**Background**

A builder of packaging and assembly machines needs a small low-inertia servo motor for axes that start and stop many times a minute. The drive stands in a cabinet, so the motor connects by one power cable and one feedback cable.

**Goals**

- 0.55 N m continuous, 1.52 N m peak, 8000 rpm and 370 W in 40 °C air, on a 460 V class drive (650 V bus) that gives 1.75 A continuous and 5.8 A peak, crest values.
- Rotor inertia of at most 2 × 10⁻⁵ kg m².
- Shaft position known after a power cut, over at least 2,000 turns, without a battery.
- Shaft load at the middle of the shaft end: 235 N radial up to 1000 rpm; half of that with 50 N axial, either way, at 8000 rpm. Bearing life 15,000 h.
- Overheating opens a contact on the drive's 24 V input. The drive itself limits short overloads.
- Each cable's direction can be set on site over half a turn, without opening the motor.

**Constraints**

- Machine plate: 60 mm pilot bore and four M5 screws on a 75 mm circle, driven from the motor's side.
- Coupling: 11 mm bore, 23 mm long, 4 mm key.
- Cable plugs: M23, 28 mm across and 55 mm long.
- Motors stand side by side at 80 mm pitch. Behind the mounting face there is 140 mm, plugs not counted. Height over the plugged connectors is at most 130 mm.
- Mass at most 1.7 kg.
- IP50 as delivered. Wet machines add a 12 × 24 × 7 mm shaft seal; with it, the motor must withstand water jets (IP66).
- 6,000 a year. Factory cost at most €160, with tooling written off over three years.

The designer's answer:

**What the shaft must deliver**

At 8000 rpm (838 rad/s), 370 W is 0.44 N m, so the 0.55 N m near standstill sets the winding. The worst side load is 235 N, 11.5 mm in front of the mounting face. With bearing centres at 12.8 and 67 mm behind that face, the front bearing carries 235 × 78.5 / 54.2 = 340 N and the rear one 105 N.

**A square body with open corners**

A round flange with holes on a 75 mm circle needs about 75 + 5.8 + 6 = 87 mm, more than the 80 mm pitch. A 70 mm square holds the four screws in its corners. The housing's corners are scooped out to 9 mm radius for 41 mm behind the flange, so M5 heads and a key reach them. This leaves 2.4 mm of wall at the stator bore.

The housing is aluminium. In steel, its 87 cm³ would add about 0.45 kg and break the mass limit.

**A slim rotor**

For equal torque, inertia grows with diameter squared. A 29 mm rotor, 25.4 mm long and taken as solid at 7.6 g/cm³, has 1.3 × 10⁻⁵ kg m²; shaft, discs and encoder bring it to about 1.5 × 10⁻⁵. A 36 mm rotor would be a third shorter, but reaches 2.1 × 10⁻⁵ before the shaft is counted. The slim one wins.

It carries two rings of eight NdFeB magnets on a steel core. Twelve slots and eight poles cog every 15°, so the rings are offset by 7.5°. At 8000 rpm a 2.1 g magnet pulls outward with 19 N. Glue, loaded to 0.16 MPa where epoxies bear several, and a 0.2 mm glass band hold it, and 0.5 mm of air remains to the stator.

The core is 0.02 mm tight on the shaft. Pressing it on cold takes about 16 kN, which at 6.5 mm radius is 104 N m of grip. At peak torque the alloy steel shaft sees about 13 MPa in torsion at the keyway, which leaves 8.5 mm. In bending it sees 35 MPa at the relief behind the front journal; even trebled by the notch, that is far below the steel's fatigue limit of some 400 MPa.

**One-piece stator sheets**

Separate tooth segments would hold more copper, but they need twelve stacks joined into a true ring. The cost aim favours one-piece sheets wound by needle. The needle is 1.2 mm thick and needs a 1.6 mm lane in each slot, which costs copper.

Each tooth gets 98 turns of 0.335 mm wire, and four coils in series make a phase. I estimate 0.57 N m at 1.75 A and 1.7 N m at 5.8 A with warm magnets, still to be tested. With cold magnets the back-EMF between lines at full speed is about 243 V, or 344 V at its crest, well under the bus.

Against 650 V pulses, folded aramid card lines the slots. PPS mouldings insulate the stack's ends and part the two phases in each slot. A ring board behind the coils makes the series links and the star point. Epoxy potting fills the rest and carries heat to the housing.

**Heat and overload**

Each phase has 6.28 Ω cold, about 1.4 times that hot. At standstill the loss is 3 × 1.237² × 6.28 × 1.4 = 40 W. The machine plate must take much of this.

One thermal switch per phase lies in a moulded tray on the coil ends. The three are in series and open at 130 °C, 50 K under the class H insulation. At peak current the 78 g of copper takes about 440 W and first heats by some 15 K a second. No switch follows that, so short overloads depend on the drive's limit.

**Holding the shaft both ways**

The front bearing is a 6001, the rear one a 6000 that slides and is preloaded by a wave washer: 1.2 mm × 22 N/mm = 26 N. Preload alone can't hold the shaft, since the axial load reaches 50 N. A 50 N spring would, but it raises the front bearing's equivalent load to 0.56 × 170 + 1.8 × 100 = 275 N, which leaves only about 13,000 h. So two circlips with shims fix the front bearing both ways.

With the light spring its equivalent load is 0.56 × 170 + 1.9 × 76 = 240 N. At a 5.1 kN rating that gives (5100/240)³ = 9,600 million turns, or 20,000 h at 8000 rpm.

**Encoder and connectors at the rear**

A resolver knows only one turn. A bought optical encoder counts 4,096 turns without a battery. It sits on a 6 mm stub of the shaft, and a spring-steel torque arm keeps its body from turning.

The connectors stand on the rear section that houses the encoder. Over the stator the wall is only 5 mm, and the inner four of their blind screw holes, nearly 7 mm deep, would break through. A straight connector with its plug upright takes 70 + 55 = 125 mm before its own base and the cable's bend, so both are bought elbows. An O-ring holds each swivel by friction, and a lug ends its travel at 180° to protect the wires.

Both connectors come wired. Their leads pass 16 mm ports to keyed plugs for phases, switches and encoder, and to an earth tag under its own screw.

**Dies where they pay**

Over three years 18,000 motors share each tool. If a casting die costs €30,000, it adds €1.67 a piece, less than milling a cup from solid. Flange, rear section and cover are therefore die-cast in A380, with draft and cored holes; machining is left for seats, joint faces, holes and the rear section's sides. The housing has one section throughout, so it is sawn from 6063 extrusion and bored in one chucking, which keeps both ends in line.

Sheets, balance discs and torque arm are stamped, the insulators moulded. Liners, gaskets and label are die-cut. Shaft and core are turned; the shaft's journals are ground.

O-rings seal both housing joints and the cover. The body screws lie outside the rear O-ring with their heads inside, so each has a bonded seal.

**Assembly and service**

The wound stator goes into the housing from the rear, over its key, and is potted. The rear section follows with the wave washer. Rotor, front bearing and flange enter together from the front. Then come connectors, internal plugs, earth, encoder and cover.

The encoder can be changed from the rear, after which its zero must be stored again. The potted stator can't be rewound.

**Check against the brief**

- Torque and 370 W in 40 °C air: to be tested. At 8000 rpm the iron sees 533 Hz, and its loss adds to the copper's. That loss and the winding's temperature on the builder's plate must be worked out before release; too hot at speed, and the stator needs thinner sheets.
- 8000 rpm: voltage allows it; balance and heating to be tested.
- Inertia: met by calculation, 1.5 × 10⁻⁵ of 2 × 10⁻⁵ kg m².
- Position: met, 4,096 turns for 2,000.
- Shaft load and life: met by calculation, 20,000 h at 8000 rpm and 56,000 h at 1000 rpm, for 15,000 h. Grease life is to be tested.
- Overheating contact: provided; its response is to be tested.
- Cable direction: 180° each, but forward is open. Pointing that way, a connector's mouth is 38 mm behind the mounting face, so a 55 mm plug with its cable fits only where the plate ends below it, 50 mm above the shaft. The builder must tell us the plate's height; if it is more, the connectors must move.
- Plate, coupling and seal sizes: met, with a 60 mm pilot, 5.8 mm holes on 75 mm, an 11 × 23 mm shaft end with a 4 mm keyway, and a 24 mm seal seat.
- 80 mm pitch: met at 70 mm, with connectors pointing forward or back.
- Length: met, 125 of 140 mm with a connector swung rearward; the body ends at 116 mm.
- Height: met, 114 of 130 mm.
- Mass: planned at 1.36 kg; the pieces add up to about 1.48 kg, still to be weighed. Both meet the 1.7 kg limit.
- IP50, and IP66 with the seal: to be tested.
- Cost: not costed; the sum against €160 is due before release. One-piece sheets, die castings and the extruded housing serve it.

One weak spot remains in assembly: the elbow leaves 2.8 mm beside the connector screws for a key 2.3 mm over its corners, and only with the head turned away. The elbow's tolerance, to be had from its maker, decides whether another connector is needed.

design.py (build123d, millimetres) builds the pieces and their assembly, and ends with product, the parts list, where each made piece names the folder of its shop programs. Its other words: bodies: what moves as one, the first standing still; joins: how the copies of a body hold; joints: a tree, each at 0 in the pose drawn; holds_by: the pair that keeps a setting, or hand, or load; stops: copies that meet at the end of a range; cables: drawn only; order: each copy with the way it comes from, and how far; show: about six seconds of the product at work; stands: false if it is held, hung or bolted down; mounted: what a wall, door or bench holds; in_place: wound, tied or threaded where it sits; carries: the load of its use; yearly: how many are made in a year; spec: the ratings, loads, sizes and flows of such a product; drives: what moves each axis; tools: tool points with their payload. Part 1 of 2:

FILE: design.py
"""Low-inertia servo motor, 70 mm square: 12 slots, 8 poles, 0.55 N m, 8000 rpm, absolute encoder, two swivelling M23 connectors.

Pieces on the motor's axis are built along their own z, which points to the rear; their y points up.
"""
import math
from functools import cache

from build123d import *


# ---- Body: places along the axis count from the mounting face
SQUARE, CORNER_R = 70, 7
FLANGE_T, HOUSING_L, REAR_L, COVER_L = 9, 57.5, 33.5, 16
REAR_AT = FLANGE_T + HOUSING_L
COVER_AT = REAR_AT + REAR_L
STOCK = 0.4  # left on cast faces that are machined
CAST_R, SMALL_R = 1, 0.6  # inside corners of the castings
LEAD_IN = 0.5  # chamfer on bores, spigots and shaft ends
SPIGOT_L, SPIGOT_PLAY, SPIGOT_WALL = 4.5, 0.03, 3
CORD, GLAND_W, GLAND_DEEP, GLAND_AT = 1.5, 2, 1.2, 1.3  # O-ring cord and its groove
PITCH = {2.5: 0.45, 3: 0.5, 4: 0.7}
M3_CLEAR, M3_CLOSE = 3.4, 3.2
DRILL_POINT = 140
DOWEL_D, DOWEL_L, DOWEL_IN, DOWEL_SLIP, DOWEL_OFF = 2, 8, 5, 2.1, 32.5  # one clocks each end on the housing

# ---- Front flange: IEC 60072 flange FF75, with the seat for a 12 x 24 x 7 shaft seal
PILOT_D, PILOT_H = 60, 2.5
MOUNT_PCD, MOUNT_D = 75, 5.8
SEAL_D, SEAL_END = 24, 7.5  # bottomed, the seal lies wholly over the shaft's land
FLANGE_SCREW_PCD, FLANGE_SCREW_TURN, FLANGE_SINK_D, FLANGE_SINK = 69.5, 30, 7.5, 3.5
FLANGE_DRAFT, CORE_DRAFT, FLANGE_EDGE = 1.5, 3.5, 0.3
FRONT_BEARING = (12, 28, 8, 17.1)  # 6001: bore, outside, width, inner ring
FRONT_BEARING_AT, FRONT_LIP_D, BALL_D = 8.8, 20, 4.76
FRONT_SEAT_PLAY = 0.02  # for the retaining compound that keeps the outer ring from creeping
BORE_SHIM, SHAFT_SHIM = (20, 28, 0.2), (12, 18, 0.1)  # DIN 988, picked at assembly to leave no play between ring and circlip
FRONT_BEARING_END = FRONT_BEARING_AT + FRONT_BEARING[2]
FRONT_HUB_D, FRONT_HUB_END, HUB_CHAMFER, FLANGE_FLOOR, FLANGE_RIBS, RIB_T = 34, 19.7, 1.5, 1.5, 6, 2
POCKET_R, POCKET_W, POCKET_D, POCKET_DEEP, POCKET_BRIDGE = 31.35, 2.2, 5.6, 5, 6  # core out the flange's rim
BORE_CLIP_T, BORE_CLIP_GROOVE, BORE_CLIP_SLOT = 1.2, 29.4, 1.3  # DIN 472 28 x 1.2
SHAFT_CLIP_T, SHAFT_CLIP_GROOVE, SHAFT_CLIP_SLOT = 1, 11.5, 1.1  # DIN 471 12 x 1
BORE_CLIP_AT = FRONT_BEARING_END + BORE_SHIM[2]
SHAFT_CLIP_AT = FRONT_BEARING_AT - SHAFT_SHIM[2] - SHAFT_CLIP_T

# ---- Housing
SCOOP_R, SCOOP_OFF, SCOOP_L, SCOOP_BLEND = 9, 29.3, 41, 1
GROOVE_IN, GROOVE_FLOOR, GROOVE_OUT, GROOVE_DEEP = 8.2, (11.7, 12.7), 14.7, 2.8
FRONT_BORE, STATOR_BORE = 58, 60
BODY_SCREW_PCD, HOUSING_THREAD, BODY_THREAD = 66, 7.5, 8
KEY_L, KEY_SLOT, KEY_SLOT_DEEP, KEY_SLOT_R = 6, 2.1, 1.25, 0.3  # a pin through the underside keys the stator by a notch in its sheets

# ---- Rear section and cover
CAVITY, CAVITY_R, CAVITY_DRAFT, REAR_WALL, REAR_SKIN, REAR_DRAFT = 64, 18.5, 1.75, 3, 0.8, 0.85
MOUTH, MOUTH_DEEP, REBATE_W = 64.4, 3, 1.85  # takes the cover's pilot and O-ring
REAR_BEARING = (10, 26, 8, 15.1)  # 6000
REAR_BEARING_AT, REAR_SEAT_PLAY = 63, 0.01
WAVE_OD, WAVE_ID, WAVE_T = 25.6, 21.4, 0.3  # 3.2 high when free, 22 N a mm
WAVE_GAP, WAVE_BITE = 2, 0.2  # 26 N of preload leaves the front bearing 20 000 h at 8000 rpm under its rated load
REAR_SEAT_END = REAR_BEARING_AT + REAR_BEARING[2] + WAVE_GAP - REAR_AT
REAR_HUB_D, REAR_HUB_END, REAR_LIP_D = 32, 8.5, 18
PAD_D, PAD_TOP, BOSS_D, BOSS_DRAFT = 6.8, 5, 6.4, 2.5
BONDED_ID, BONDED_WEB, BONDED_OD, BONDED_T, BONDED_LIP = 3.05, 4.1, 6.35, 1.22, 0.15  # the body screws lie outside the O-ring, so each has a seal of its own
ARM_SPAN, ARM_BOSS_TOP, EARTH_AT, EARTH_BOSS_TOP, BOSS_THREAD = 51, 16, (27.5, 12), 10, 6.5
ARM_SPOT_D, SPOT_D = 10, 7
RIB_W, RIB_TIP, RIB_END = 6, 27.2, 28  # ribs keep the connector screws' holes blind
WINDOW_PLAY, WINDOW_EDGE, WINDOW_DRAFT = 0.6, 25.7, 5  # the stator's two sockets stand through the bearing wall
CORNER_PCD, CORNER_CORE_D, CORNER_CORE_DEEP, COVER_THREAD = 84, 5.2, 24, 8.5
COVER_DRAFT, COVER_EDGE_R = 1.2, 1.2
COVER_FLOOR, COVER_PILOT, COVER_PILOT_H, COVER_LIP, COVER_ROOM_DRAFT = 2.5, 64.3, 2.5, 1.2, 2.4
COVER_SINK_D, COVER_SINK, COVER_LEAD_IN = 6.7, 11.5, 0.3
LABEL_W, LABEL_L, LABEL_R, LABEL_T = 44, 26, 2, 0.1

# ---- Stator, needle-wound: with the magnets at 95 C, 4 x 98 turns a phase give 0.57 N m at 1.75 A and 1.7 N m at 5.8 A;
# cold, 12.6 ohm and 243 V between lines at 8000 rpm; 40 W of copper loss at rated stall
SLOTS, SHEETS, SHEET_T, STACK_AT = 12, 51, 0.5, 25.7
STACK_L = SHEETS * SHEET_T
STACK_MID, STACK_END = STACK_AT + STACK_L / 2, STACK_AT + STACK_L
SHEET_D, SHEET_BORE = 59.9, 30.4
TOOTH_W, SLOT_GAP, TIP_END, SLOT_START, TOOTH_END, SLOT_R, APEX_R = 4.2, 2, 16, 17, 25.8, 0.5, 2
HALF_PITCH = 180 / SLOTS
SLOT_END = TOOTH_END / math.cos(math.radians(HALF_PITCH))  # each half of a slot's floor is square to its tooth
PEG_PCD, PEG_HOLE, PEG_D, PEG_L, PEG_TURNS = 55, 1.6, 1.5, 2, (0, 150, 210)  # uneven, so that insulators and board fit one way only
LINER_T, LINER_LIP, LIP_R, LINER_OVER = 0.25, 1.5, 0.5, 2.8  # the lips keep the wire off the teeth's tips; over each end it is 3 mm from wire to steel
LINER_L = STACK_L + 2 * LINER_OVER
CAP_T, CAP_H, CAP_D, CAP_BORE, CAP_DRAFT = 1.2, 7.3, 57.4, 30.8, 1
CROWN_R, CHEEK_H, CHEEK_W, CHEEK_T = 0.8, 5.6, 4.8, 1
CROWN_H = LINER_OVER + CROWN_R
BLOCK_T, BLOCK_W, POST_W, BOARD_PEG_D, BOARD_PEG_L, BOARD_PEG_HOLE = 2.1, 10, 4, 1.4, 2.6, 1.5
COIL_IN, COIL_OUT, COIL_ENDS, COIL_OHMS = 17.3, 25.3, (5.4, 6.8), 1.57  # a coil's ends rise toward the yoke
NEEDLE_LANE = 1.6  # between the two coils of a slot, for a 1.2 mm needle; copper fills 43% of what is left
SEPARATOR_AT, SEPARATOR_H, SEPARATOR_HEAD = 17.45, 8.7, (2.7, 0.8)
SEPARATOR_T = NEEDLE_LANE + 0.04  # a push fit at its root, which holds it until it is potted
TERMINAL_D, TERMINAL_L, TERMINAL_IN, TERMINAL_AT, TERMINAL_HOLE = 0.8, 6, 2.3, (27.05, 3.5), 1
TAIL_D, WRAP_H = 0.4, 1.2
BOARD_T, BOARD_BORE = 1.6, 31.6
BOARD_AT = STACK_END + CAP_H
BOARD_TOP = BOARD_AT + BOARD_T
POTTING_START, POTTING_END = STACK_AT - COIL_ENDS[1] - 1.2, BOARD_TOP + 1.5  # 1 mm of resin and more covers wire and solder joints
PHASE_TURNS = (30, 60, 90)  # the teeth on which U, V and W begin: clockwise seen from the shaft end, as IEC 60034-8 asks
POWER_WIRE, SIGNAL_WIRE = 1.3, 0.7

# ---- The stator's plugs: both pass the connectors' ports
PHASE_SOCKET, PHASE_SOCKET_R, PHASE_SOCKET_TURN, PHASE_PITCH = (5.4, 13.8, 12.8), 21.6, 67.5, 4.2
PHASE_PIN_D, PHASE_HOLE, PHASE_WELL, PHASE_WELL_DEEP, PHASE_PLUG_H, CATCH, CATCH_AT = 1.1, 1.3, 3.6, 10, 9.2, 0.7, 10.9
SWITCH_SOCKET, SWITCH_SOCKET_R, SWITCH_SOCKET_TURN, SWITCH_PITCH = (3.6, 5.6, 12), 22.8, 120, 2
SWITCH_PLUG, SWITCH_PLUG_IN = (2.2, 4.2, 8), 4

# ---- Thermal switches, one on a coil of each phase; tray and sleeve are two walls between the winding and the feedback circuit
SWITCH_SIZE, SWITCH_R, SWITCH_TURNS, SWITCH_STUB = (3.6, 8, 2.2), 18.3, (150, 180, 210), (-0.7, 2.5)
TRAY_R, TRAY_W, TRAY_WALL, TRAY_FLOOR, TRAY_ARC, TRAY_PLAY, POCKET_H = 18.45, 5.9, 0.9, 0.8, (114, 219), 0.15, 3.4
TRAY_AT = STACK_END + 6.1  # on the coils' ends

# ---- Rotor: 1.5e-5 kg m2 with the encoder
SHAFT_D, SHAFT_L = 11, 23  # 11 j6 x 23
KEYWAY_W, KEYWAY_L, KEYWAY_DEEP, KEYWAY_TURN = 3.97, 18, 2.5, 128  # 4 P9 for a DIN 6885 key 4 x 4, which goes in with the coupling
TIP_THREAD = 10
LAND_D = 11.97  # a shaft seal would run here
COLLAR_D, SEAT_D, NECK_D, STUB_D, STUB_AT, STUB_END, STUB_THREAD = 16, 13.02, 12.5, 5.98, 74.5, 84, 7
RELIEF_W, RELIEF_DEEP = 1, 0.2
JOURNAL_TIGHT = 0.005  # k5 under both bearings
POLES, MAGNET_L, MAGNET_W, MAGNET_IN, MAGNET_T, MAGNET_EDGE, SKEW = 8, 12.7, 9.1, 11.5, 3, 1, 7.5
CORE_D, CORE_FLATS, CORE_BORE, CORE_EDGE, BAND_T = 24.8, 22.96, 13, 0.3, 0.2  # a flat under each magnet
CORE_HUB_D, CORE_HUB_L, HUB_EDGE = COLLAR_D, 2.2, 0.1  # the front hub stops on the shaft's collar; both carry a disc
CORE_L = 2 * MAGNET_L
CORE_AT = STACK_MID - MAGNET_L
ROW_TURNS = (-SKEW / 2, SKEW / 2)
DISC_D, DISC_T, DISC_BORE, DISC_PCD, DISC_HOLE, DISC_HOLES = 28.4, 2, 16.2, 22.3, 2, 12

# ---- Encoder and its torque arm
ARM_AT, ARM_T, ARM_D, ARM_BORE, ARM_W, ARM_LEG, ARM_BEND_R, ARM_TIP, ARM_TIP_R = 78, 0.3, 35, 21, 8, 20, 1.2, 29, 1
ARM_RISE = REAR_AT + ARM_BOSS_TOP - ARM_AT
ARM_HOLE, ENCODER_HOLE, ENCODER_SCREW_SPAN, ENCODER_THREAD = 3.2, 2.7, 28, 4.5
ENCODER_AT = ARM_AT + ARM_T
ENCODER_D, ENCODER_HUB_D, ENCODER_BOARD_AT, ENCODER_BOARD_T, ENCODER_SEAT, ENCODER_L = 36.5, 10, 15, 1.2, 20.2, 27
SOCKET_R, SOCKET_TURN, SOCKET_H, PLUG_SIZE, PLUG_PITCH = 15.3, 120, 4.5, (2.2, 8.6, 6), 1
TAG_T, TAG_BEND, TAG_TAIL, TAG_W, TAG_TURN, LOCK_T = 0.3, 4.5, 7.5, 3, 115, 0.8

# ---- Connectors: M23 angled receptacles; the barrel points along their own -x
PORT_AT, PORT_OFF = 81, 15
PORT_D, PORT_EDGE, PORT_DEEP, PORT_THREAD = 16, 0.3, 9.5, 5.5
PORT_SCREW, PORT_SCREW_HOLE = 2.5, 2.7  # socket heads: their 2 mm key is 2.3 over its corners, and the elbow leaves 2.8
BASE, BASE_R, BASE_H, BASE_FLATS_H, LUG_H, BASE_SCREWS, RECESS_R = 25.6, 2.5, 15, 12.7, 3.5, 19.8, 3.2
GASKET_D, GASKET_T, GASKET_ROOM, GASKET_ROOM_D, BASE_PILOT_H = 21.5, 1, 0.8, 24, 1  # squeezed 20%, its room filled to 79%
SWIVEL_D, SWIVEL_FLOOR, SWIVEL_GLAND_AT, WAY_D, STOP_W = 18.4, 4, 10, 14, 20
ELBOW_H, NECK_R, HOOD_R, HOOD_FRONT, HOOD_BORE, SEAM_H = 29.5, 12.5, 12.6, 23.5, 19, 21
SPINE_H, BACK = 14.2, 13.3
MOUTH_AT, BARREL_D, BARREL_BORE, INSERT_DEEP, PIN_DEEP, PIN_L = 43, 23, 20, 10.5, 5, 19  # M23 x 1
FEEDBACK_TURN, POWER_TURN, SWIVEL_RANGE = 3, -27, 180


def polar(radius, degrees):
    return radius * math.cos(math.radians(degrees)), radius * math.sin(math.radians(degrees))


def lean(length, degrees):
    return length * math.tan(math.radians(degrees))


def bolt_circle(pcd, first, count=4):
    return [polar(pcd / 2, first + k * 360 / count) for k in range(count)]


MOUNT_HOLES = bolt_circle(MOUNT_PCD, 45)
FLANGE_SCREWS = bolt_circle(FLANGE_SCREW_PCD, FLANGE_SCREW_TURN)
BODY_SCREWS = bolt_circle(BODY_SCREW_PCD, 45)
CORNER_SCREWS = bolt_circle(CORNER_PCD, 45)
ARM_SCREWS = bolt_circle(ARM_SPAN, 0, 2)
ENCODER_SCREWS = bolt_circle(ENCODER_SCREW_SPAN, 90, 2)
FRONT_DOWEL, REAR_DOWEL = (DOWEL_OFF, 0), (-DOWEL_OFF, 0)
KEY_PLACE = Location((0, -SQUARE / 2, STACK_MID - FLANGE_T), (-90, 0, 0))  # in the housing
DOWEL_HOLE, DOWEL_ROOM = DOWEL_IN + 1, DOWEL_L - DOWEL_IN + 0.5  # depths in the housing and in the ends
QUARTERS = [(1, 1), (-1, 1), (-1, -1), (1, -1)]
PORTS = [(side * PORT_OFF, PORT_AT - REAR_AT) for side in (-1, 1)]
PORT_SCREWS = [(x + a * BASE_SCREWS / 2, z + b * BASE_SCREWS / 2) for x, z in PORTS for a, b in QUARTERS]
FEEDBACK_PINS = [(*at, 1) for at in bolt_circle(13, 106, 11) + bolt_circle(6.6, 126, 5) + [(0, 0)]]  # pins 1 to 17: across, up, diameter
POWER_PINS = [(4.6, -1.5, 2), (0, -4.8, 2), (-4.6, -1.5, 2), (0, 0.8, 2)] + [(*polar(6.3, 26 + 32 * k), 1) for k in range(5)]  # A, B, C, earth, spares
UP = (Align.CENTER, Align.CENTER, Align.MIN)


def round_axis(radius, turn, z=0):
    """A place whose x points away from the axis."""
    return Location((*polar(radius, turn), z), (0, 0, turn))


PHASE_SOCKET_PLACE = round_axis(PHASE_SOCKET_R, PHASE_SOCKET_TURN, BOARD_TOP)
SWITCH_SOCKET_PLACE = round_axis(SWITCH_SOCKET_R, SWITCH_SOCKET_TURN, BOARD_TOP + TRAY_FLOOR)
SWITCH_PLACES = [round_axis(SWITCH_R, turn, TRAY_AT + TRAY_FLOOR) for turn in SWITCH_TURNS]


# ======== Features that several pieces use
def turned(outline, rounded=(), radius=CAST_R):
    """A body of revolution about z from its (radius, z) corners; those listed in rounded get a fillet."""
    with BuildPart() as body:
        with BuildSketch(Plane.XZ) as section:
            with BuildLine():
                Polyline(*outline, close=True)
            make_face()
            if rounded:
                fillet([section.vertices().sort_by_distance((*outline[k], 0))[0] for k in rounded], radius)
        revolve(axis=Axis.Z)
    return body.part


def ring(bore, outside, z0, z1):
    return turned([(bore / 2, z0), (outside / 2, z0), (outside / 2, z1), (bore / 2, z1)])


def drill_point(d):
    return lean(d / 2, 90 - DRILL_POINT / 2)


def drilled(d, depth):
    """A blind hole down from z = 0."""
    return turned([(0, 0), (d / 2, 0), (d / 2, -depth), (0, -depth - drill_point(d))])


def tap_drill_depth(d, thread):
    return thread + 2 * PITCH[d]


def tapped(d, thread):
    """A blind tapped hole down from z = 0."""
    core, depth = d - PITCH[d], tap_drill_depth(d, thread)
    return turned([(0, 0), (d / 2, 0), (d / 2, -thread), (core / 2, -thread), (core / 2, -depth), (0, -depth - drill_point(core))])


def core_pin(d, z0, z1, draft=CORE_DRAFT, tip=0):
    """A tapered pin of the die, d across at its root z0; tip rounds its end."""
    return turned([(0, z0), (d / 2, z0), (d / 2 - lean(abs(z1 - z0), draft), z1), (0, z1)], (2,) * bool(tip), tip)


def cast_spigot(d, face, end):
    """A spigot with its stock, draft and a radius at its root on the cast face."""
    sunk = face - math.copysign(0.2, end - face)
    root = d / 2 + STOCK * 0.7 + lean(abs(end - face), CORE_DRAFT)
    return turned([(0, sunk), (root + 1, sunk), (root + 1, face), (root, face), (d / 2 + STOCK * 0.7, end), (0, end)], (3,), SMALL_R)


def outside_edges(part):
    """The sharp edges that stand out of a body."""
    faces = {}
    for face in part.faces():
        for edge in face.edges():
            faces.setdefault(edge, []).append(face)
    normals = {edge: [face.normal_at(edge @ 0.5) for face in pair] for edge, pair in faces.items() if len(pair) == 2}
    return [edge for edge, (a, b) in normals.items() if a.dot(b) < 0.98 and not part.is_inside(edge @ 0.5 + (a - b).normalized() * 0.05)]


def from_front(points, z=0):
    return Locations(*[Location((x, y, z), (180, 0, 0)) for x, y in points])


def from_rear(points, z):
    return Locations(*[(x, y, z) for x, y in points])


def spigot_outline(bore, face, way):
    """From the joint face along a spigot, through its O-ring groove, to its chamfered end."""
    r, groove = (bore - SPIGOT_PLAY) / 2, bore / 2 - GLAND_DEEP
    steps = [(r, 0), (r, GLAND_AT), (groove, GLAND_AT), (groove, GLAND_AT + GLAND_W), (r, GLAND_AT + GLAND_W), (r, SPIGOT_L - LEAD_IN), (r - LEAD_IN, SPIGOT_L)]
    return [(radius, face + way * along) for radius, along in steps]


def cavity_outline(side):
    """The rounded square of the rear cavity, or one parallel to it."""
    with BuildSketch() as outline:
        RectangleRounded(side, side, CAVITY_R + (side - CAVITY) / 2)
    return outline.sketch


# ======== Front flange: die-cast, then turned and drilled
def flange_pockets():
    # four arcs outside the spigot, each with a round well toward its corner; the housing covers them
    with BuildPart() as pockets:
        with BuildSketch(Plane.XY.offset(FLANGE_T + STOCK)):
            with BuildLine(mode=Mode.PRIVATE) as arc:
                CenterArc((0, 0), POCKET_R, POCKET_BRIDGE, 90 - 2 * POCKET_BRIDGE)
            with PolarLocations(0, 4):
                SlotArc(arc.edge(), POCKET_W)
        extrude(amount=-POCKET_DEEP, taper=4.5)
        fillet(pockets.edges().group_by(Axis.Z)[0], SMALL_R)
        with PolarLocations(POCKET_R + POCKET_D / 2 - 0.4, 4, 90 - FLANGE_SCREW_TURN):
            add(core_pin(POCKET_D, FLANGE_T + STOCK, FLANGE_T - POCKET_DEEP - 1, 4, CAST_R))
    return pockets.part


@cache
def flange_casting():
    front, parting, hub_end, spigot_end = -PILOT_H - STOCK, FLANGE_T + STOCK, FRONT_HUB_END + STOCK, FLANGE_T + SPIGOT_L + STOCK
    hub, rim = FRONT_HUB_D / 2, FRONT_BORE / 2 - SPIGOT_WALL
    with BuildPart() as casting:
        with BuildSketch(Plane.XY.offset(parting)):
            RectangleRounded(SQUARE, SQUARE, CORNER_R)
        extrude(amount=-FLANGE_T - 2 * STOCK, taper=FLANGE_DRAFT)
        add(cast_spigot(PILOT_D, -STOCK, front))
        add(cast_spigot(FRONT_BORE, parting, spigot_end))
        # the room between hub and rim is cored from behind, and ribbed
        hub_at = lambda z: hub + lean(hub_end - z, BOSS_DRAFT)
        add(turned([(0, parting), (hub_at(parting), parting), (hub, hub_end), (0, hub_end)]))
        add(turned([(hub_at(spigot_end), spigot_end), (hub_at(FLANGE_T), FLANGE_T), (rim - lean(spigot_end - FLANGE_T, CORE_DRAFT), FLANGE_T), (rim, spigot_end)], (1, 2), SMALL_R), mode=Mode.SUBTRACT)
        with BuildPart(mode=Mode.PRIVATE) as bay:
            with BuildSketch(Plane.XY.offset(FLANGE_T)) as outline:
                Circle(rim - 0.9)
                Circle(hub + 1.1, mode=Mode.SUBTRACT)
                with PolarLocations(hub, FLANGE_RIBS, 30):
                    Rectangle(2 * hub, RIB_T, mode=Mode.SUBTRACT)
                fillet(outline.vertices().filter_by(lambda corner: abs(corner.Y) > 0.01), 2 * CAST_R)
            extrude(amount=FLANGE_FLOOR - FLANGE_T, taper=CORE_DRAFT)
            fillet(bay.edges().group_by(Axis.Z)[0], CAST_R)
        add(bay.part, mode=Mode.SUBTRACT)
        add(flange_pockets(), mode=Mode.SUBTRACT)
        # cored leads for the seats and holes
        add(core_pin(SEAL_D - 1.4 * STOCK, front, SEAL_END - STOCK, 3, SMALL_R), mode=Mode.SUBTRACT)
        add(core_pin(FRONT_BEARING[1] - 1.4 * STOCK, hub_end, FRONT_BEARING_AT + STOCK, 2.9, SMALL_R), mode=Mode.SUBTRACT)
        add(core_pin(FRONT_LIP_D - 2 * STOCK, FRONT_BEARING_AT + STOCK, SEAL_END - STOCK), mode=Mode.SUBTRACT)
        with Locations(*MOUNT_HOLES):
            add(core_pin(MOUNT_D - STOCK, -STOCK, parting, 3.1), mode=Mode.SUBTRACT)
        with Locations(*FLANGE_SCREWS):
            add(core_pin(FLANGE_SINK_D - STOCK, -STOCK, FLANGE_SINK - STOCK, 5, SMALL_R), mode=Mode.SUBTRACT)
            add(core_pin(M3_CLEAR - 0.2, FLANGE_SINK - STOCK, parting, 3.9), mode=Mode.SUBTRACT)
    return casting.part


def flange_bore_outline():
    """From the pilot's face through the seal seat, the lip and the bearing seat to the hub's end."""
    seal, lip, seat, groove = SEAL_D / 2, FRONT_LIP_D / 2, (FRONT_BEARING[1] + FRONT_SEAT_PLAY) / 2, BORE_CLIP_GROOVE / 2
    flank = BORE_CLIP_AT + BORE_CLIP_T
    return [(seal + LEAD_IN, -PILOT_H), (seal, LEAD_IN - PILOT_H), (seal, SEAL_END), (lip, SEAL_END), (lip, FRONT_BEARING_AT), (seat, FRONT_BEARING_AT),
            (seat, flank - BORE_CLIP_SLOT), (groove, flank - BORE_CLIP_SLOT), (groove, flank), (seat, flank),
            (seat, FRONT_HUB_END - LEAD_IN), (seat + LEAD_IN, FRONT_HUB_END)]


def hub_end_outline():
    """The chamfer that keeps the hub away from the coils' ends."""
    return [(FRONT_HUB_D / 2 - HUB_CHAMFER, FRONT_HUB_END), (FRONT_HUB_D / 2 + 1, FRONT_HUB_END - HUB_CHAMFER - 1)]


def make_front_flange():
    pilot, rim = PILOT_D / 2, FRONT_BORE / 2 - SPIGOT_WALL - 1
    with BuildPart() as flange:
        add(flange_casting())
        # turned: mounting face, pilot, bores, hub end, spigot and joint face
        add(turned([(0, -2 * PILOT_H), (SQUARE, -2 * PILOT_H), (SQUARE, 0), (pilot, 0), (pilot, LEAD_IN - PILOT_H), (pilot - LEAD_IN, -PILOT_H), *flange_bore_outline(),
                    *hub_end_outline(), (rim, FLANGE_T + SPIGOT_L), *spigot_outline(FRONT_BORE, FLANGE_T, 1)[::-1], (SQUARE, FLANGE_T), (SQUARE, 2 * FRONT_HUB_END), (0, 2 * FRONT_HUB_END)]), mode=Mode.SUBTRACT)
        chamfer(flange.faces().filter_by(Plane.XY).group_by(Axis.Z)[1][0].outer_wire().edges(), FLANGE_EDGE)
        with from_front(MOUNT_HOLES):
            Hole(MOUNT_D / 2, FLANGE_T)
        with from_front(FLANGE_SCREWS):
            CounterBoreHole(M3_CLEAR / 2, FLANGE_SINK_D / 2, FLANGE_SINK, FLANGE_T)
        with from_rear([FRONT_DOWEL], FLANGE_T):
            add(drilled(DOWEL_SLIP, DOWEL_ROOM), mode=Mode.SUBTRACT)
    return flange.part


# ======== Housing: a length of extrusion, bored, with its corners scooped out for the mounting bolts
def housing_outline():
    """Corners of the section; a third number is the corner's radius."""
    half, floor = SQUARE / 2, SQUARE / 2 - GROOVE_DEEP
    groove = [(half, GROOVE_IN), (floor, GROOVE_FLOOR[0]), (floor, GROOVE_FLOOR[1]), (half, GROOVE_OUT)]
    side = [(half, -half, CORNER_R), *[(x, -y, 0.5) for x, y in groove[::-1]], *[(x, y, 0.5) for x, y in groove], (half, half, CORNER_R)]
    return side + [(-x, -y, r) for x, y, r in side]


def housing_bore_outline():
    front, rear, shoulder = FRONT_BORE / 2, STATOR_BORE / 2, STACK_AT - FLANGE_T
    return [(front + LEAD_IN, 0), (front, 2 * LEAD_IN), (front, shoulder), (rear, shoulder), (rear, HOUSING_L - 2 * LEAD_IN), (rear + LEAD_IN, HOUSING_L)]


@cache
def housing_section():
    corners = housing_outline()
    with BuildSketch() as section:
        with BuildLine():
            Polyline(*[corner[:2] for corner in corners], close=True)
        make_face()
        for radius in {corner[2] for corner in corners}:
            fillet([section.vertices().sort_by_distance((x, y, 0))[0] for x, y, r in corners if r == radius], radius)
    return section.sketch


def make_housing():
    with BuildPart() as housing:
        extrude(housing_section(), amount=HOUSING_L, dir=(0, 0, 1))
        add(turned([(0, 0), *housing_bore_outline(), (0, HOUSING_L)]), mode=Mode.SUBTRACT)
        with GridLocations(2 * SCOOP_OFF, 2 * SCOOP_OFF, 2, 2):
            add(turned([(0, 0), (SCOOP_R, 0), (SCOOP_R, SCOOP_L), (0, SCOOP_L)], (2,), SCOOP_BLEND), mode=Mode.SUBTRACT)
        with Locations(KEY_PLACE):
            Cylinder(DOWEL_D / 2, KEY_L, align=UP, mode=Mode.SUBTRACT)
        with from_front(FLANGE_SCREWS):
            add(tapped(3, HOUSING_THREAD), mode=Mode.SUBTRACT)
        with from_rear(BODY_SCREWS, HOUSING_L):
            add(tapped(3, BODY_THREAD), mode=Mode.SUBTRACT)
        for end in (from_front([FRONT_DOWEL]), from_rear([REAR_DOWEL], HOUSING_L)):
            with end:
                add(drilled(DOWEL_D, DOWEL_HOLE), mode=Mode.SUBTRACT)
    return housing.part


# ======== Rear section: die-cast cup with the rear bearing's wall; it carries encoder and connectors
@cache
def rear_room():
    # what the die's core forms inside
    rim = REAR_L + STOCK
    with BuildPart() as room:
        with BuildSketch(Plane.XY.offset(rim)):
            add(cavity_outline(CAVITY))
        extrude(amount=REAR_WALL - rim, taper=CAVITY_DRAFT)
        add(core_pin(REAR_HUB_D + 0.5, 0, REAR_HUB_END, BOSS_DRAFT), mode=Mode.SUBTRACT)
        # pads under the body screws, bosses for torque arm and earth, ribs under the connector screws; all run into the wall
        bosses = [(at, 45 + 90 * k, PAD_D, PAD_TOP + STOCK) for k, at in enumerate(BODY_SCREWS)]
        bosses += [(at, 180 * k, BOSS_D, ARM_BOSS_TOP + STOCK) for k, at in enumerate(ARM_SCREWS)] + [(EARTH_AT, 0, BOSS_D, EARTH_BOSS_TOP + STOCK)]
        bosses += [((a * PORT_OFF + b * BASE_SCREWS / 2, RIB_TIP + RIB_W / 2), 90, RIB_W, RIB_END) for a, b in QUARTERS]
        for (x, y), turn, d, top in bosses:
            with BuildSketch(Plane.XY.offset(top)):
                with Locations(Location((x, y), turn) * Location((d / 2, 0))):
                    SlotCenterToCenter(d, d)
            extrude(amount=REAR_WALL - top, taper=-(CAVITY_DRAFT if top == RIB_END else BOSS_DRAFT), mode=Mode.SUBTRACT)
        fillet([edge for edge in outside_edges(room.part) if edge.center().Z < REAR_L], 0.8 * CAST_R)
        with Locations(*CORNER_SCREWS):
            add(core_pin(3 - PITCH[3], rim, CORNER_CORE_DEEP, 3))  # leads for the cover screws' tap drill
    return room.part


@cache
def rear_casting():
    rim, front = REAR_L + STOCK, -SPIGOT_L - STOCK
    hub, inner = REAR_HUB_D / 2, STATOR_BORE / 2 - SPIGOT_WALL
    with BuildPart() as casting:
        with BuildSketch(Plane.XY.offset(rim)):
            RectangleRounded(SQUARE + 2 * REAR_SKIN, SQUARE + 2 * REAR_SKIN, CORNER_R + REAR_SKIN)
        extrude(amount=-rim - STOCK, taper=REAR_DRAFT)
        add(cast_spigot(STATOR_BORE, -STOCK, front))
        add(turned([(hub, front), (hub + lean(SPIGOT_L, 4.5), -STOCK), (inner - lean(SPIGOT_L, 4.5), -STOCK), (inner, front)], (1, 2)), mode=Mode.SUBTRACT)
        add(rear_room(), mode=Mode.SUBTRACT)
        add(core_pin(REAR_BEARING[1] - 1.4 * STOCK, front, REAR_SEAT_END - STOCK, 3, SMALL_R), mode=Mode.SUBTRACT)
        add(core_pin(REAR_LIP_D - 2 * STOCK, REAR_SEAT_END - STOCK, REAR_HUB_END), mode=Mode.SUBTRACT)
        with Locations(*CORNER_SCREWS):
            add(core_pin(CORNER_CORE_D, -STOCK, CORNER_CORE_DEEP, 2, SMALL_R), mode=Mode.SUBTRACT)
        # windows for the phase socket with its catch, and for the thermal switches' socket; they open toward the stator
        with BuildSketch(Plane.XY.offset(REAR_WALL)) as windows:
            with PolarLocations(PHASE_SOCKET_R + CATCH, 1, PHASE_SOCKET_TURN):
                Rectangle(PHASE_SOCKET[0] + 2 * (WINDOW_PLAY + CATCH), PHASE_SOCKET[1] + 2 * WINDOW_PLAY)
            with PolarLocations(SWITCH_SOCKET_R, 1, SWITCH_SOCKET_TURN):
                Rectangle(SWITCH_SOCKET[0] + 2 * WINDOW_PLAY, SWITCH_SOCKET[1] + 2 * WINDOW_PLAY)
            Circle(WINDOW_EDGE, mode=Mode.INTERSECT)
            fillet(windows.vertices(), CAST_R)
        extrude(amount=-REAR_WALL - STOCK - 1.5 * CAST_R, taper=-WINDOW_DRAFT, mode=Mode.SUBTRACT)
    return casting.part


def rear_bore_outline():
    seat = (REAR_BEARING[1] + REAR_SEAT_PLAY) / 2
    return [(seat + LEAD_IN, -SPIGOT_L), (seat, LEAD_IN - SPIGOT_L), (seat, REAR_SEAT_END), (REAR_LIP_D / 2, REAR_SEAT_END), (REAR_LIP_D / 2, REAR_HUB_END + 1)]


def make_rear_section():
    on_top = lambda points: Locations(*[Location((x, SQUARE / 2, z), (-90, 0, 0)) for x, z in points])
    with BuildPart() as rear:
        add(rear_casting())
        # turned: joint face, spigot and bearing seat
        add(turned([(0, -2 * SPIGOT_L), (SQUARE, -2 * SPIGOT_L), (SQUARE, 0), *spigot_outline(STATOR_BORE, 0, -1), *rear_bore_outline(), (0, REAR_HUB_END + 1)]), mode=Mode.SUBTRACT)
        # milled flush with the housing
        with BuildSketch(Plane.XY.offset(REAR_L)):
            RectangleRounded(SQUARE, SQUARE, CORNER_R)
        extrude(amount=-REAR_L - SPIGOT_L, mode=Mode.INTERSECT)
        for side, deep in ((MOUTH, MOUTH_DEEP), (MOUTH + 2 * REBATE_W, GLAND_DEEP)):
            with BuildSketch(Plane.XY.offset(REAR_L)):
                add(cavity_outline(side))
            extrude(amount=-deep, mode=Mode.SUBTRACT)
        for points, top, spot in ((ARM_SCREWS, ARM_BOSS_TOP, ARM_SPOT_D), ([EARTH_AT], EARTH_BOSS_TOP, SPOT_D)):
            with from_rear(points, top):
                Cylinder(spot / 2, 2 * STOCK, align=UP, mode=Mode.SUBTRACT)
                add(tapped(3, BOSS_THREAD), mode=Mode.SUBTRACT)
        with from_rear(BODY_SCREWS, PAD_TOP):
            Cylinder(SPOT_D / 2, REAR_L, align=UP, mode=Mode.SUBTRACT)
            Hole(M3_CLOSE / 2, PAD_TOP)
        with from_rear(CORNER_SCREWS, REAR_L):
            add(tapped(3, COVER_THREAD), mode=Mode.SUBTRACT)
        with from_front([REAR_DOWEL]):
            add(drilled(DOWEL_SLIP, DOWEL_ROOM), mode=Mode.SUBTRACT)
        with on_top(PORTS):
            CounterSinkHole(PORT_D / 2, PORT_D / 2 + PORT_EDGE, PORT_DEEP, 90)
        with on_top(PORT_SCREWS):
            add(tapped(PORT_SCREW, PORT_THREAD), mode=Mode.SUBTRACT)
    return rear.part


# ======== Rear cover: die-cast, with a pilot that carries an O-ring
@cache
def cover_room():
    with BuildPart() as room:
        with BuildSketch(Plane.XY.offset(-COVER_PILOT_H)):
            add(cavity_outline(COVER_PILOT - 2 * COVER_LIP))
        extrude(amount=COVER_PILOT_H + COVER_L - COVER_FLOOR, taper=COVER_ROOM_DRAFT)
        fillet(room.edges().group_by(Axis.Z)[-1], 1.5 * CAST_R)
    return room.part


@cache
def cover_casting():
    with BuildPart() as casting:
        with BuildSketch(Plane.XY.offset(-STOCK)):
            RectangleRounded(SQUARE, SQUARE, CORNER_R)
        extrude(amount=COVER_L + STOCK, taper=COVER_DRAFT)
        fillet(casting.edges().group_by(Axis.Z)[-1], COVER_EDGE_R)
        with BuildSketch(Plane.XY.offset(-STOCK)):
            add(cavity_outline(COVER_PILOT + 2.5 * STOCK))
        extrude(amount=STOCK - COVER_PILOT_H, taper=CORE_DRAFT)
        fillet(casting.faces().filter_by(Plane.XY).sort_by(Axis.Z)[1].inner_wires()[0].edges(), SMALL_R)
        add(cover_room(), mode=Mode.SUBTRACT)
        with Locations(*CORNER_SCREWS):
            add(core_pin(COVER_SINK_D, COVER_L, COVER_L - COVER_SINK, 2.2), mode=Mode.SUBTRACT)
    return casting.part


def make_rear_cover():
    with BuildPart() as cover:
        add(cover_casting())
        with BuildSketch():
            Rectangle(2 * SQUARE, 2 * SQUARE)
            add(cavity_outline(COVER_PILOT), mode=Mode.SUBTRACT)
        extrude(amount=-COVER_PILOT_H, mode=Mode.SUBTRACT)
        chamfer(cover.faces().sort_by(Axis.Z)[0].outer_wire().edges(), COVER_LEAD_IN)
        with from_rear(CORNER_SCREWS, COVER_L):
            Hole(M3_CLEAR / 2, COVER_L)
    return cover.part


def make_label():
    with BuildPart() as label:
        with BuildSketch():
            RectangleRounded(LABEL_L, LABEL_W, LABEL_R)
        extrude(amount=LABEL_T)
    return label.part


# ======== Stator: teeth lie at 0, 30, 60 ... degrees
def slot_half_width(along):
    return lean(along, HALF_PITCH) - TOOTH_W / 2 / math.cos(math.radians(HALF_PITCH))


SLOT_CORNER = TOOTH_END * math.cos(math.radians(HALF_PITCH)) + TOOTH_W / 2 * math.sin(math.radians(HALF_PITCH))  # where flank and floor meet


def slot_outline():
    """A slot about the x axis, open to the bore; a third number is the corner's radius."""
    half = [(SHEET_BORE / 2 - 1, SLOT_GAP / 2, 0), (TIP_END, SLOT_GAP / 2, 0.3), (SLOT_START, slot_half_width(SLOT_START), 0.3), (SLOT_CORNER, slot_half_width(SLOT_CORNER), SLOT_R)]
    return [(x, -y, r) for x, y, r in half] + [(SLOT_END, 0, APEX_R)] + half[::-1]


@cache
def toothed(outside, bore):
    corners = slot_outline()
    with BuildSketch() as slot:
        with BuildLine():
            Polyline(*[corner[:2] for corner in corners], close=True)
        make_face()
        for radius in {corner[2] for corner in corners} - {0}:
            fillet([slot.vertices().sort_by_distance((x, y, 0))[0] for x, y, r in corners if r == radius], radius)
    return Circle(outside / 2, mode=Mode.PRIVATE) - Circle(bore / 2, mode=Mode.PRIVATE) - [slot.sketch.rotate(Axis.Z, HALF_PITCH * (2 * k + 1)) for k in range(SLOTS)]


PEGS = [polar(PEG_PCD / 2, turn) for turn in PEG_TURNS]
BOARD_PEGS = [polar(TERMINAL_AT[0], turn) for turn in PEG_TURNS]


def make_lamination():
    outline = toothed(SHEET_D, SHEET_BORE)
    with BuildPart() as sheet:
        extrude(outline, amount=SHEET_T, dir=(0, 0, 1))
        with Locations(*PEGS):
            Hole(PEG_HOLE / 2)  # pilots in the die; they take the insulators' pegs
        with BuildSketch():
            with Locations((0, -SHEET_D / 2)):
                RectangleRounded(KEY_SLOT, 2 * KEY_SLOT_DEEP, KEY_SLOT_R)
        extrude(amount=SHEET_T, mode=Mode.SUBTRACT)
    return sheet.part


def make_end_insulator():
    """The rear one carries the terminal pins and the ring board."""
    outline, (along, across) = toothed(CAP_D, CAP_BORE), TERMINAL_AT
    with BuildPart() as cap:
        extrude(outline, amount=CAP_T, dir=(0, 0, 1))
        # on each tooth: a crown that carries the wire over the liners' ends, a cheek that keeps it out of the bore, and a terminal block with a post for the board
        with BuildPart(mode=Mode.PRIVATE) as tooth:
            with BuildSketch(Plane.YZ.offset(TIP_END)) as crown:
                Rectangle(TOOTH_W, CROWN_H, align=(Align.CENTER, Align.MIN))
                fillet(crown.vertices().group_by(Axis.Y)[-1], CROWN_R)
            extrude(amount=along - TIP_END)
            for at, thick, wide in (((CAP_BORE + CHEEK_T) / 2, CHEEK_T, CHEEK_W), (along, BLOCK_T, BLOCK_W)):
                with BuildSketch(Plane.XY.offset(CAP_T)):
                    with Locations((at, 0)):
                        Rectangle(thick, wide)
                extrude(amount=CHEEK_H - CAP_T, taper=CAP_DRAFT)
            with BuildSketch(Plane.XY.offset(CHEEK_H)):
                with Locations((along, 0)):
                    Rectangle(BLOCK_T - 2 * lean(CHEEK_H - CAP_T, CAP_DRAFT), POST_W)
            extrude(amount=CAP_H - CHEEK_H, taper=CAP_DRAFT)
            with Locations(*[(along, side * across, CHEEK_H) for side in (-1, 1)]):
                Hole(TERMINAL_D / 2, TERMINAL_IN)
        with PolarLocations(0, SLOTS):
            add(tooth.part)
        with Locations(*PEGS):
            add(core_pin(PEG_D, 0, -PEG_L, CAP_DRAFT))
        with Locations(*BOARD_PEGS):
            add(core_pin(BOARD_PEG_D, CAP_H, CAP_H + BOARD_PEG_L, CAP_DRAFT, LEAD_IN))  # these enter the board before the pins do
    return cap.part


LIP_SLOPE = math.degrees(math.atan2(slot_half_width(SLOT_START) - SLOT_GAP / 2, SLOT_START - TIP_END))


def liner_outline(inset):
    """Corners from one lip's end round the slot to the other's, inset from the steel."""
    def corner(x, before, after):
        dx, dy = polar(inset / math.cos(math.radians(before - after) / 2), (before + after) / 2 - 90)
        return x + dx, slot_half_width(x) + dy
    (dx, dy), (nx, ny) = polar(LINER_LIP, LIP_SLOPE), polar(inset, LIP_SLOPE - 90)
    half = [(SLOT_START - dx + nx, slot_half_width(SLOT_START) - dy + ny), corner(SLOT_START, LIP_SLOPE, HALF_PITCH), corner(SLOT_CORNER, HALF_PITCH, HALF_PITCH - 90)]
    return half + [(SLOT_END - inset / math.cos(math.radians(HALF_PITCH)), 0)] + [(x, -y) for x, y in half[::-1]]


def make_slot_liner():
    """A folded U about the x axis, with a lip under each tooth's tip; it stands out of the stack at both ends."""
    outer, inner = liner_outline(0), liner_outline(LINER_T)
    with BuildPart() as liner:
        with BuildSketch() as section:
            with BuildLine():
                Polyline(*outer, *inner[::-1], close=True)
            make_face()
            for corners, inset in ((outer, 0), (inner, LINER_T)):
                for folds, radius in (((1, 5), LIP_R), ((2, 4), SLOT_R), ((3,), APEX_R)):
                    fillet([section.vertices().sort_by_distance((*corners[k], 0))[0] for k in folds], radius - inset)
        extrude(amount=LINER_L / 2, both=True)
    return liner.part


SEPARATOR_L = STACK_L + 2 * CHEEK_H


def make_phase_separator():
    """A T along x: its blade fills the needle's lane between two phases, and its head shuts the slot behind the liner's lips."""
    with BuildPart() as separator:
        with BuildSketch():
            SlotOverall(SEPARATOR_L, SEPARATOR_HEAD[0])
        extrude(amount=-SEPARATOR_HEAD[1], taper=CAP_DRAFT)
        with BuildSketch():
            SlotOverall(SEPARATOR_L - SEPARATOR_T, SEPARATOR_T)
        extrude(amount=SEPARATOR_H, taper=CAP_DRAFT)
        fillet(separator.faces().filter_by(Plane.XY).sort_by(Axis.Z)[1].inner_wires()[0].edges(), 0.2)
    return separator.part


def make_coil():
    """98 turns of 0.335 mm wire on the tooth along x; the needle wraps each end round its terminal pin."""
    half_width = lambda along: lean(along, HALF_PITCH) - NEEDLE_LANE / 2 / math.cos(math.radians(HALF_PITCH))
    with BuildPart() as coil:
        for along, end in zip((COIL_IN, COIL_OUT), COIL_ENDS):
            with BuildSketch(Plane.YZ.offset(along)):
                RectangleRounded(2 * half_width(along), STACK_L + 2 * end, end - LINER_OVER)
        loft(ruled=True)
        with BuildSketch(Plane.YZ.offset(COIL_IN)):
            RectangleRounded(TOOTH_W + 2 * LINER_T, STACK_L + 2 * CROWN_H, CROWN_R)
        extrude(amount=COIL_OUT - COIL_IN, mode=Mode.SUBTRACT)
        with Locations(*[(TERMINAL_AT[0], side * TERMINAL_AT[1], STACK_L / 2 + CHEEK_H) for side in (-1, 1)]):
            Box(TERMINAL_AT[0] - COIL_OUT + TAIL_D, TAIL_D, TAIL_D, align=(Align.MAX, Align.CENTER, Align.MIN))
            Cylinder(TERMINAL_D / 2 + TAIL_D, WRAP_H, align=UP)
            Cylinder(TERMINAL_D / 2, WRAP_H, align=UP, mode=Mode.SUBTRACT)
    return coil.part


def make_terminal_pin():
    with BuildPart() as pin:
        Cylinder(TERMINAL_D / 2, TERMINAL_L, align=UP)
        chamfer(pin.edges().filter_by(GeomType.CIRCLE), TERMINAL_D / 4)
    return pin.part


def terminal_places():
    """For each tooth's angle, the pins of its coil's start and finish."""
    r, turn = math.hypot(*TERMINAL_AT), math.degrees(math.atan2(TERMINAL_AT[1], TERMINAL_AT[0]))
    return {tooth: (polar(r, tooth + turn), polar(r, tooth - turn)) for tooth in range(0, 360, 360 // SLOTS)}


TERMINALS = [at for pair in terminal_places().values() for at in pair]
PHASE_WAYS = [(0, way * PHASE_PITCH) for way in (-1, 0, 1)]  # U, V, W
PHASE_PINS = [tuple((PHASE_SOCKET_PLACE * Location(at)).position)[:2] for at in PHASE_WAYS]


def tray_outline(width):
    with BuildSketch() as outline:
        with BuildLine(mode=Mode.PRIVATE) as arc:
            CenterArc((0, 0), TRAY_R, TRAY_ARC[0], TRAY_ARC[1] - TRAY_ARC[0])
        SlotArc(arc.edge(), width)
    return outline.sketch


def make_ring_board():
    with BuildPart() as board:
        with BuildSketch() as outline:
            Circle(CAP_D / 2)
            Circle(BOARD_BORE / 2, mode=Mode.SUBTRACT)
            add(tray_outline(TRAY_W + 2 * TRAY_PLAY), mode=Mode.SUBTRACT)  # the notch locates the tray
            fillet(outline.vertices().filter_by(lambda corner: abs(math.hypot(corner.X, corner.Y) - BOARD_BORE / 2) < 0.01 and corner.X < 0), 0.5)
        extrude(amount=BOARD_T)
        for points, d in ((TERMINALS, TERMINAL_HOLE), (PHASE_PINS, PHASE_HOLE), (BOARD_PEGS, BOARD_PEG_HOLE)):
            with Locations(*points):
                Hole(d / 2)
    return board.part


TRAY_H, TRAY_SHELF = POTTING_END - TRAY_AT, BOARD_TOP - TRAY_AT


@cache
def tray_room():
    """The trough for the switches and their wires, and the socket's pocket, which opens into it."""
    with BuildPart() as room:
        with BuildSketch(Plane.XY.offset(TRAY_H)):
            add(tray_outline(TRAY_W - 2 * TRAY_WALL))
        extrude(amount=TRAY_FLOOR - TRAY_H, taper=CAP_DRAFT)
        with Locations(round_axis(SWITCH_SOCKET_R + SWITCH_SOCKET[0] / 2, SWITCH_SOCKET_TURN, TRAY_SHELF + TRAY_FLOOR)):
            Box(SWITCH_SOCKET_R + SWITCH_SOCKET[0] / 2 - TRAY_R, SWITCH_SOCKET[1], POCKET_H, align=(Align.MAX, Align.CENTER, Align.MIN))
    return room.part


def make_switch_tray():
    """It lies on four coils' ends, its rim level with the resin; a shelf over the ring board holds the socket."""
    with BuildPart() as tray:
        with BuildSketch(Plane.XY.offset(TRAY_H)):
            add(tray_outline(TRAY_W))
        extrude(amount=-TRAY_H, taper=CAP_DRAFT)
        with BuildSketch(Plane.XY.offset(TRAY_H)) as pocket:
            with PolarLocations(SWITCH_SOCKET_R + TRAY_WALL / 4, 1, SWITCH_SOCKET_TURN):
                RectangleRounded(SWITCH_SOCKET[0] + 1.5 * TRAY_WALL, SWITCH_SOCKET[1] + 2 * TRAY_WALL, 0.3)
        extrude(amount=TRAY_SHELF - TRAY_H)
        extrude(pocket.sketch, amount=TRAY_SHELF + POCKET_H - TRAY_H)
        add(tray_room(), mode=Mode.SUBTRACT)
    return tray.part


def make_thermal_switch():
    with BuildPart() as switch:
        with BuildSketch():
            RectangleRounded(*SWITCH_SIZE[:2], 1)
        extrude(amount=SWITCH_SIZE[2])
        with Locations(*[(SWITCH_STUB[0], side * SWITCH_STUB[1], SWITCH_SIZE[2]) for side in (-1, 1)]):
            Cylinder(0.4, 1, align=UP)
    return switch.part


def make_switch_socket():
    with BuildPart() as socket:
        with BuildSketch():
            RectangleRounded(*SWITCH_SOCKET[:2], 0.3)
        extrude(amount=SWITCH_SOCKET[2])
        with Locations((0, 0, SWITCH_SOCKET[2] - SWITCH_PLUG_IN)):
            Box(SWITCH_PLUG[0] - 0.04, SWITCH_PLUG[1] - 0.04, SWITCH_PLUG_IN, align=UP, mode=Mode.SUBTRACT)
            with Locations((SWITCH_PLUG[0] / 2, 0)):
                Box(2, 1.1, SWITCH_PLUG_IN, align=UP, mode=Mode.SUBTRACT)  # keyway
    return socket.part


def make_switch_plug():
    with BuildPart() as plug:
        Box(*SWITCH_PLUG, align=UP)
        with Locations((SWITCH_PLUG[0] / 2, 0)):
            Box(1.2, 1, SWITCH_PLUG[2], align=UP)  # key
    return plug.part


def phase_wells(side):
    """Three squares; the first has two corners cut off, as its key."""
    with BuildSketch() as wells:
        with Locations(*PHASE_WAYS):
            Rectangle(side, side)
        chamfer(wells.vertices().group_by(Axis.Y)[0], 0.8)
    return wells.sketch


def make_phase_socket():
    face, top = PHASE_SOCKET[0] / 2, PHASE_SOCKET[2]
    with BuildPart() as socket:
        with BuildSketch():
            RectangleRounded(*PHASE_SOCKET[:2], 0.5)
        extrude(amount=top)
        with BuildSketch(Plane.XY.offset(top)):
            add(phase_wells(PHASE_WELL))
        extrude(amount=-PHASE_WELL_DEEP, mode=Mode.SUBTRACT)
        with from_rear(PHASE_WAYS, -BOARD_T - 0.2):
            Cylinder(PHASE_PIN_D / 2, top - 1, align=UP)
        with BuildSketch(Plane.XZ):
            Polygon((face, CATCH_AT), (face + CATCH, CATCH_AT), (face + CATCH, CATCH_AT + 0.3), (face, top), align=None)
        extrude(amount=1.5, both=True)
    return socket.part

def make_phase_plug():
    """Drawn as it sits in its socket, with the latch behind the catch."""
    face, top = PHASE_SOCKET[0] / 2, PHASE_SOCKET[2]
    arm, back, root, end = face + CATCH + 0.1, face + CATCH + 0.9, top + 6, top + PHASE_PLUG_H
    with BuildPart() as plug:
        with BuildSketch(Plane.XY.offset(top)):
            add(phase_wells(PHASE_WELL - 0.1))
        extrude(amount=0.4 - PHASE_WELL_DEEP)
        with from_rear(PHASE_WAYS, 0):
            Cylinder(PHASE_PIN_D / 2, top, align=UP, mode=Mode.SUBTRACT)
        with BuildSketch(Plane.XY.offset(top)):
            RectangleRounded(*PHASE_SOCKET[:2], 0.5)
        extrude(amount=PHASE_PLUG_H)
        with BuildSketch(Plane.XZ):
            Polygon((face + 0.05, CATCH_AT), (face + 0.05, CATCH_AT - 0.3), (arm, CATCH_AT - 1.2), (back, CATCH_AT - 1.2), (back, end), (arm, end), (arm, root + 1),
                    (face, root + 1), (face, root), (arm, root), (arm, CATCH_AT), align=None)
        extrude(amount=2, both=True)
    return plug.part


def make_potting(wound):
    """Resin, drawn in under vacuum round the coil ends, through the slots and over the ring board, out to the housing's bore; wound: what it is poured over."""
    bore, cheeks, floor = SHEET_BORE / 2, STACK_AT - CHEEK_H, SLOT_END - LINER_T / 2
    with BuildPart() as potting:
        add(turned([(bore, cheeks), (TIP_END, cheeks), (TIP_END + cheeks - POTTING_START, POTTING_START), (FRONT_BORE / 2, POTTING_START), (FRONT_BORE / 2, STACK_AT), (floor, STACK_AT),
                    (floor, STACK_END), (STATOR_BORE / 2, STACK_END), (STATOR_BORE / 2, POTTING_END), (bore, POTTING_END)]))
        with BuildSketch(Plane.XY.offset(STACK_AT)):
            add(toothed(SHEET_D, SHEET_BORE))
        extrude(amount=STACK_L, mode=Mode.SUBTRACT)
        for pieces in wound:
            add(pieces, mode=Mode.SUBTRACT)
        for points, d in ((TERMINALS, TERMINAL_HOLE), (PHASE_PINS, PHASE_HOLE), (BOARD_PEGS, BOARD_PEG_HOLE)):
            with from_rear(points, BOARD_AT):
                Cylinder(d / 2, BOARD_T, align=UP, mode=Mode.SUBTRACT)  # the board's holes
        add(potting.solids().sort_by(SortBy.VOLUME)[-1], mode=Mode.REPLACE)
    return potting.part


# ======== Rotor
def shaft_steps():
    """Diameter, start and end of each step, from the tip to the encoder's stub."""
    seat, neck = CORE_AT - CORE_HUB_L, CORE_AT + CORE_L + CORE_HUB_L + LEAD_IN
    return {"end": (SHAFT_D, -SHAFT_L, 0), "land": (LAND_D, 0, SHAFT_CLIP_AT), "front journal": (FRONT_BEARING[0] + JOURNAL_TIGHT, FRONT_BEARING_AT, FRONT_BEARING_END),
            "collar": (COLLAR_D, FRONT_BEARING_END, seat), "seat": (SEAT_D, seat, neck), "neck": (NECK_D, neck, REAR_BEARING_AT),
            "rear journal": (REAR_BEARING[0] + JOURNAL_TIGHT, REAR_BEARING_AT, STUB_AT), "stub": (STUB_D, STUB_AT, STUB_END)}


def shaft_grooves():
    """Floor diameter, start and width: the circlip's groove, and a relief at each ground shoulder."""
    steps = shaft_steps()
    reliefs = [(steps[name][0], steps[name][2] - RELIEF_W) for name in ("end", "front journal")] + [steps[name][:2] for name in ("seat", "rear journal", "stub")]
    return [(SHAFT_CLIP_GROOVE, SHAFT_CLIP_AT, SHAFT_CLIP_SLOT)] + [(round(d, 1) - 2 * RELIEF_DEEP, z, RELIEF_W) for d, z in reliefs]


SHAFT_CHAMFERS = {"end": (LEAD_IN, 0), "land": (0.4, 0), "collar": (0.3, HUB_EDGE), "seat": (0, 0.25), "neck": (0, 0.3), "rear journal": (0, LEAD_IN), "stub": (0, LEAD_IN)}


def shaft_outline():
    outline = []
    for name, (d, start, end) in shaft_steps().items():
        first, last = SHAFT_CHAMFERS.get(name, (0, 0))
        outline += [(d / 2 - first, start)] * bool(first) + [(d / 2, start + first), (d / 2, end - last)] + [(d / 2 - last, end)] * bool(last)
    return outline


def make_shaft():
    with BuildPart() as shaft:
        add(turned([(0, -SHAFT_L), *shaft_outline(), (0, STUB_END)]))
        for d, z, width in shaft_grooves():
            add(ring(d, COLLAR_D, z, z + width), mode=Mode.SUBTRACT)
        with BuildSketch(Plane.YZ.offset(SHAFT_D / 2 - KEYWAY_DEEP)):
            with Locations((0, -SHAFT_L)):
                SlotOverall(2 * KEYWAY_L, KEYWAY_W, rotation=90)
        extrude(amount=KEYWAY_DEEP, mode=Mode.SUBTRACT)
        with from_front([(0, 0)], -SHAFT_L):
            add(tapped(4, TIP_THREAD), mode=Mode.SUBTRACT)
        with Locations((0, 0, STUB_END)):
            add(tapped(3, STUB_THREAD), mode=Mode.SUBTRACT)
    return shaft.part


def make_rotor_core():
    """Warmed to 200 C it grows 0.028 and drops onto the shaft's collar; pressed cold it takes 16 kN, and its hub bears 19."""
    bore, hub, outside = CORE_BORE / 2, CORE_HUB_D / 2, CORE_D / 2
    half = [(bore, CORE_EDGE - CORE_HUB_L), (bore + CORE_EDGE, -CORE_HUB_L), (hub - HUB_EDGE, -CORE_HUB_L), (hub, HUB_EDGE - CORE_HUB_L), (hub, 0), (outside, 0)]
    with BuildPart() as core:
        add(turned(half + [(r, CORE_L - z) for r, z in half[::-1]]))
        for row, turn in enumerate(ROW_TURNS):
            with BuildSketch(Plane.XY.offset(row * MAGNET_L)):
                Circle(CORE_D)
                RegularPolygon(CORE_FLATS / 2, POLES, major_radius=False, rotation=turn + 180 / POLES, mode=Mode.SUBTRACT)
            extrude(amount=MAGNET_L, mode=Mode.SUBTRACT)
    return core.part


def make_balance_disc():
    with BuildPart() as disc:
        Cylinder(DISC_D / 2, DISC_T, align=UP)
        Hole(DISC_BORE / 2)
        with PolarLocations(DISC_PCD / 2, DISC_HOLES):
            Hole(DISC_HOLE / 2)  # for balancing putty
    return disc.part


@cache
def make_magnet():
    """Flat below and arched above; it is glued on unmagnetised, and the rotor is magnetised once it is banded."""
    edge, half = MAGNET_IN + MAGNET_EDGE, MAGNET_W / 2
    with BuildPart() as magnet:
        with BuildSketch():
            with BuildLine():
                ThreePointArc((edge, -half), (MAGNET_IN + MAGNET_T, 0), (edge, half))
                Polyline((edge, half), (MAGNET_IN, half), (MAGNET_IN, -half), (edge, -half))
            make_face()
        extrude(amount=MAGNET_L)
    return magnet.part


MAGNET_PLACES = [Location((0, 0, row * MAGNET_L), (0, 0, k * 360 / POLES + turn)) for row, turn in enumerate(ROW_TURNS) for k in range(POLES)]


def make_magnet_band():
    """Glass roving in epoxy; the resin fills the valleys between the magnets."""
    with BuildPart() as band:
        add(ring(CORE_D + BAND_T, 2 * (MAGNET_IN + MAGNET_T + BAND_T), 0, CORE_L))
        with Locations(*MAGNET_PLACES):
            add(make_magnet(), mode=Mode.SUBTRACT)
    return band.part


# ======== Encoder, a bought unit: its bearings and turn-counting gears stay undrawn
def make_torque_arm():
    """A thin ring on the encoder with two stepped ears: stiff in torsion, soft along and across the axis."""
    with BuildPart() as arm:
        with BuildSketch(Plane.XZ) as section:
            with BuildLine():
                Polyline((0, 0), (ARM_LEG + ARM_T, 0), (ARM_LEG + ARM_T, ARM_RISE), (ARM_TIP, ARM_RISE), (ARM_TIP, ARM_RISE + ARM_T), (ARM_LEG, ARM_RISE + ARM_T), (ARM_LEG, ARM_T), (0, ARM_T), close=True)
            make_face()
            for corners, radius in ((((ARM_LEG + ARM_T, 0), (ARM_LEG, ARM_RISE + ARM_T)), ARM_BEND_R + ARM_T), (((ARM_LEG, ARM_T), (ARM_LEG + ARM_T, ARM_RISE)), ARM_BEND_R)):
                fillet([section.vertices().sort_by_distance((*corner, 0))[0] for corner in corners], radius)
        extrude(amount=ARM_W / 2, both=True)
        mirror(about=Plane.YZ)
        fillet([edge for edge in arm.edges().filter_by(Axis.Z) if abs(edge.center().X) > ARM_TIP - ARM_T], ARM_TIP_R)
        Cylinder(ARM_D / 2, ARM_T, align=UP)
        Hole(ARM_BORE / 2)
        with Locations(*ARM_SCREWS):
            Hole(ARM_HOLE / 2)
        with Locations(*ENCODER_SCREWS):
            Hole(ENCODER_HOLE / 2)
    return arm.part
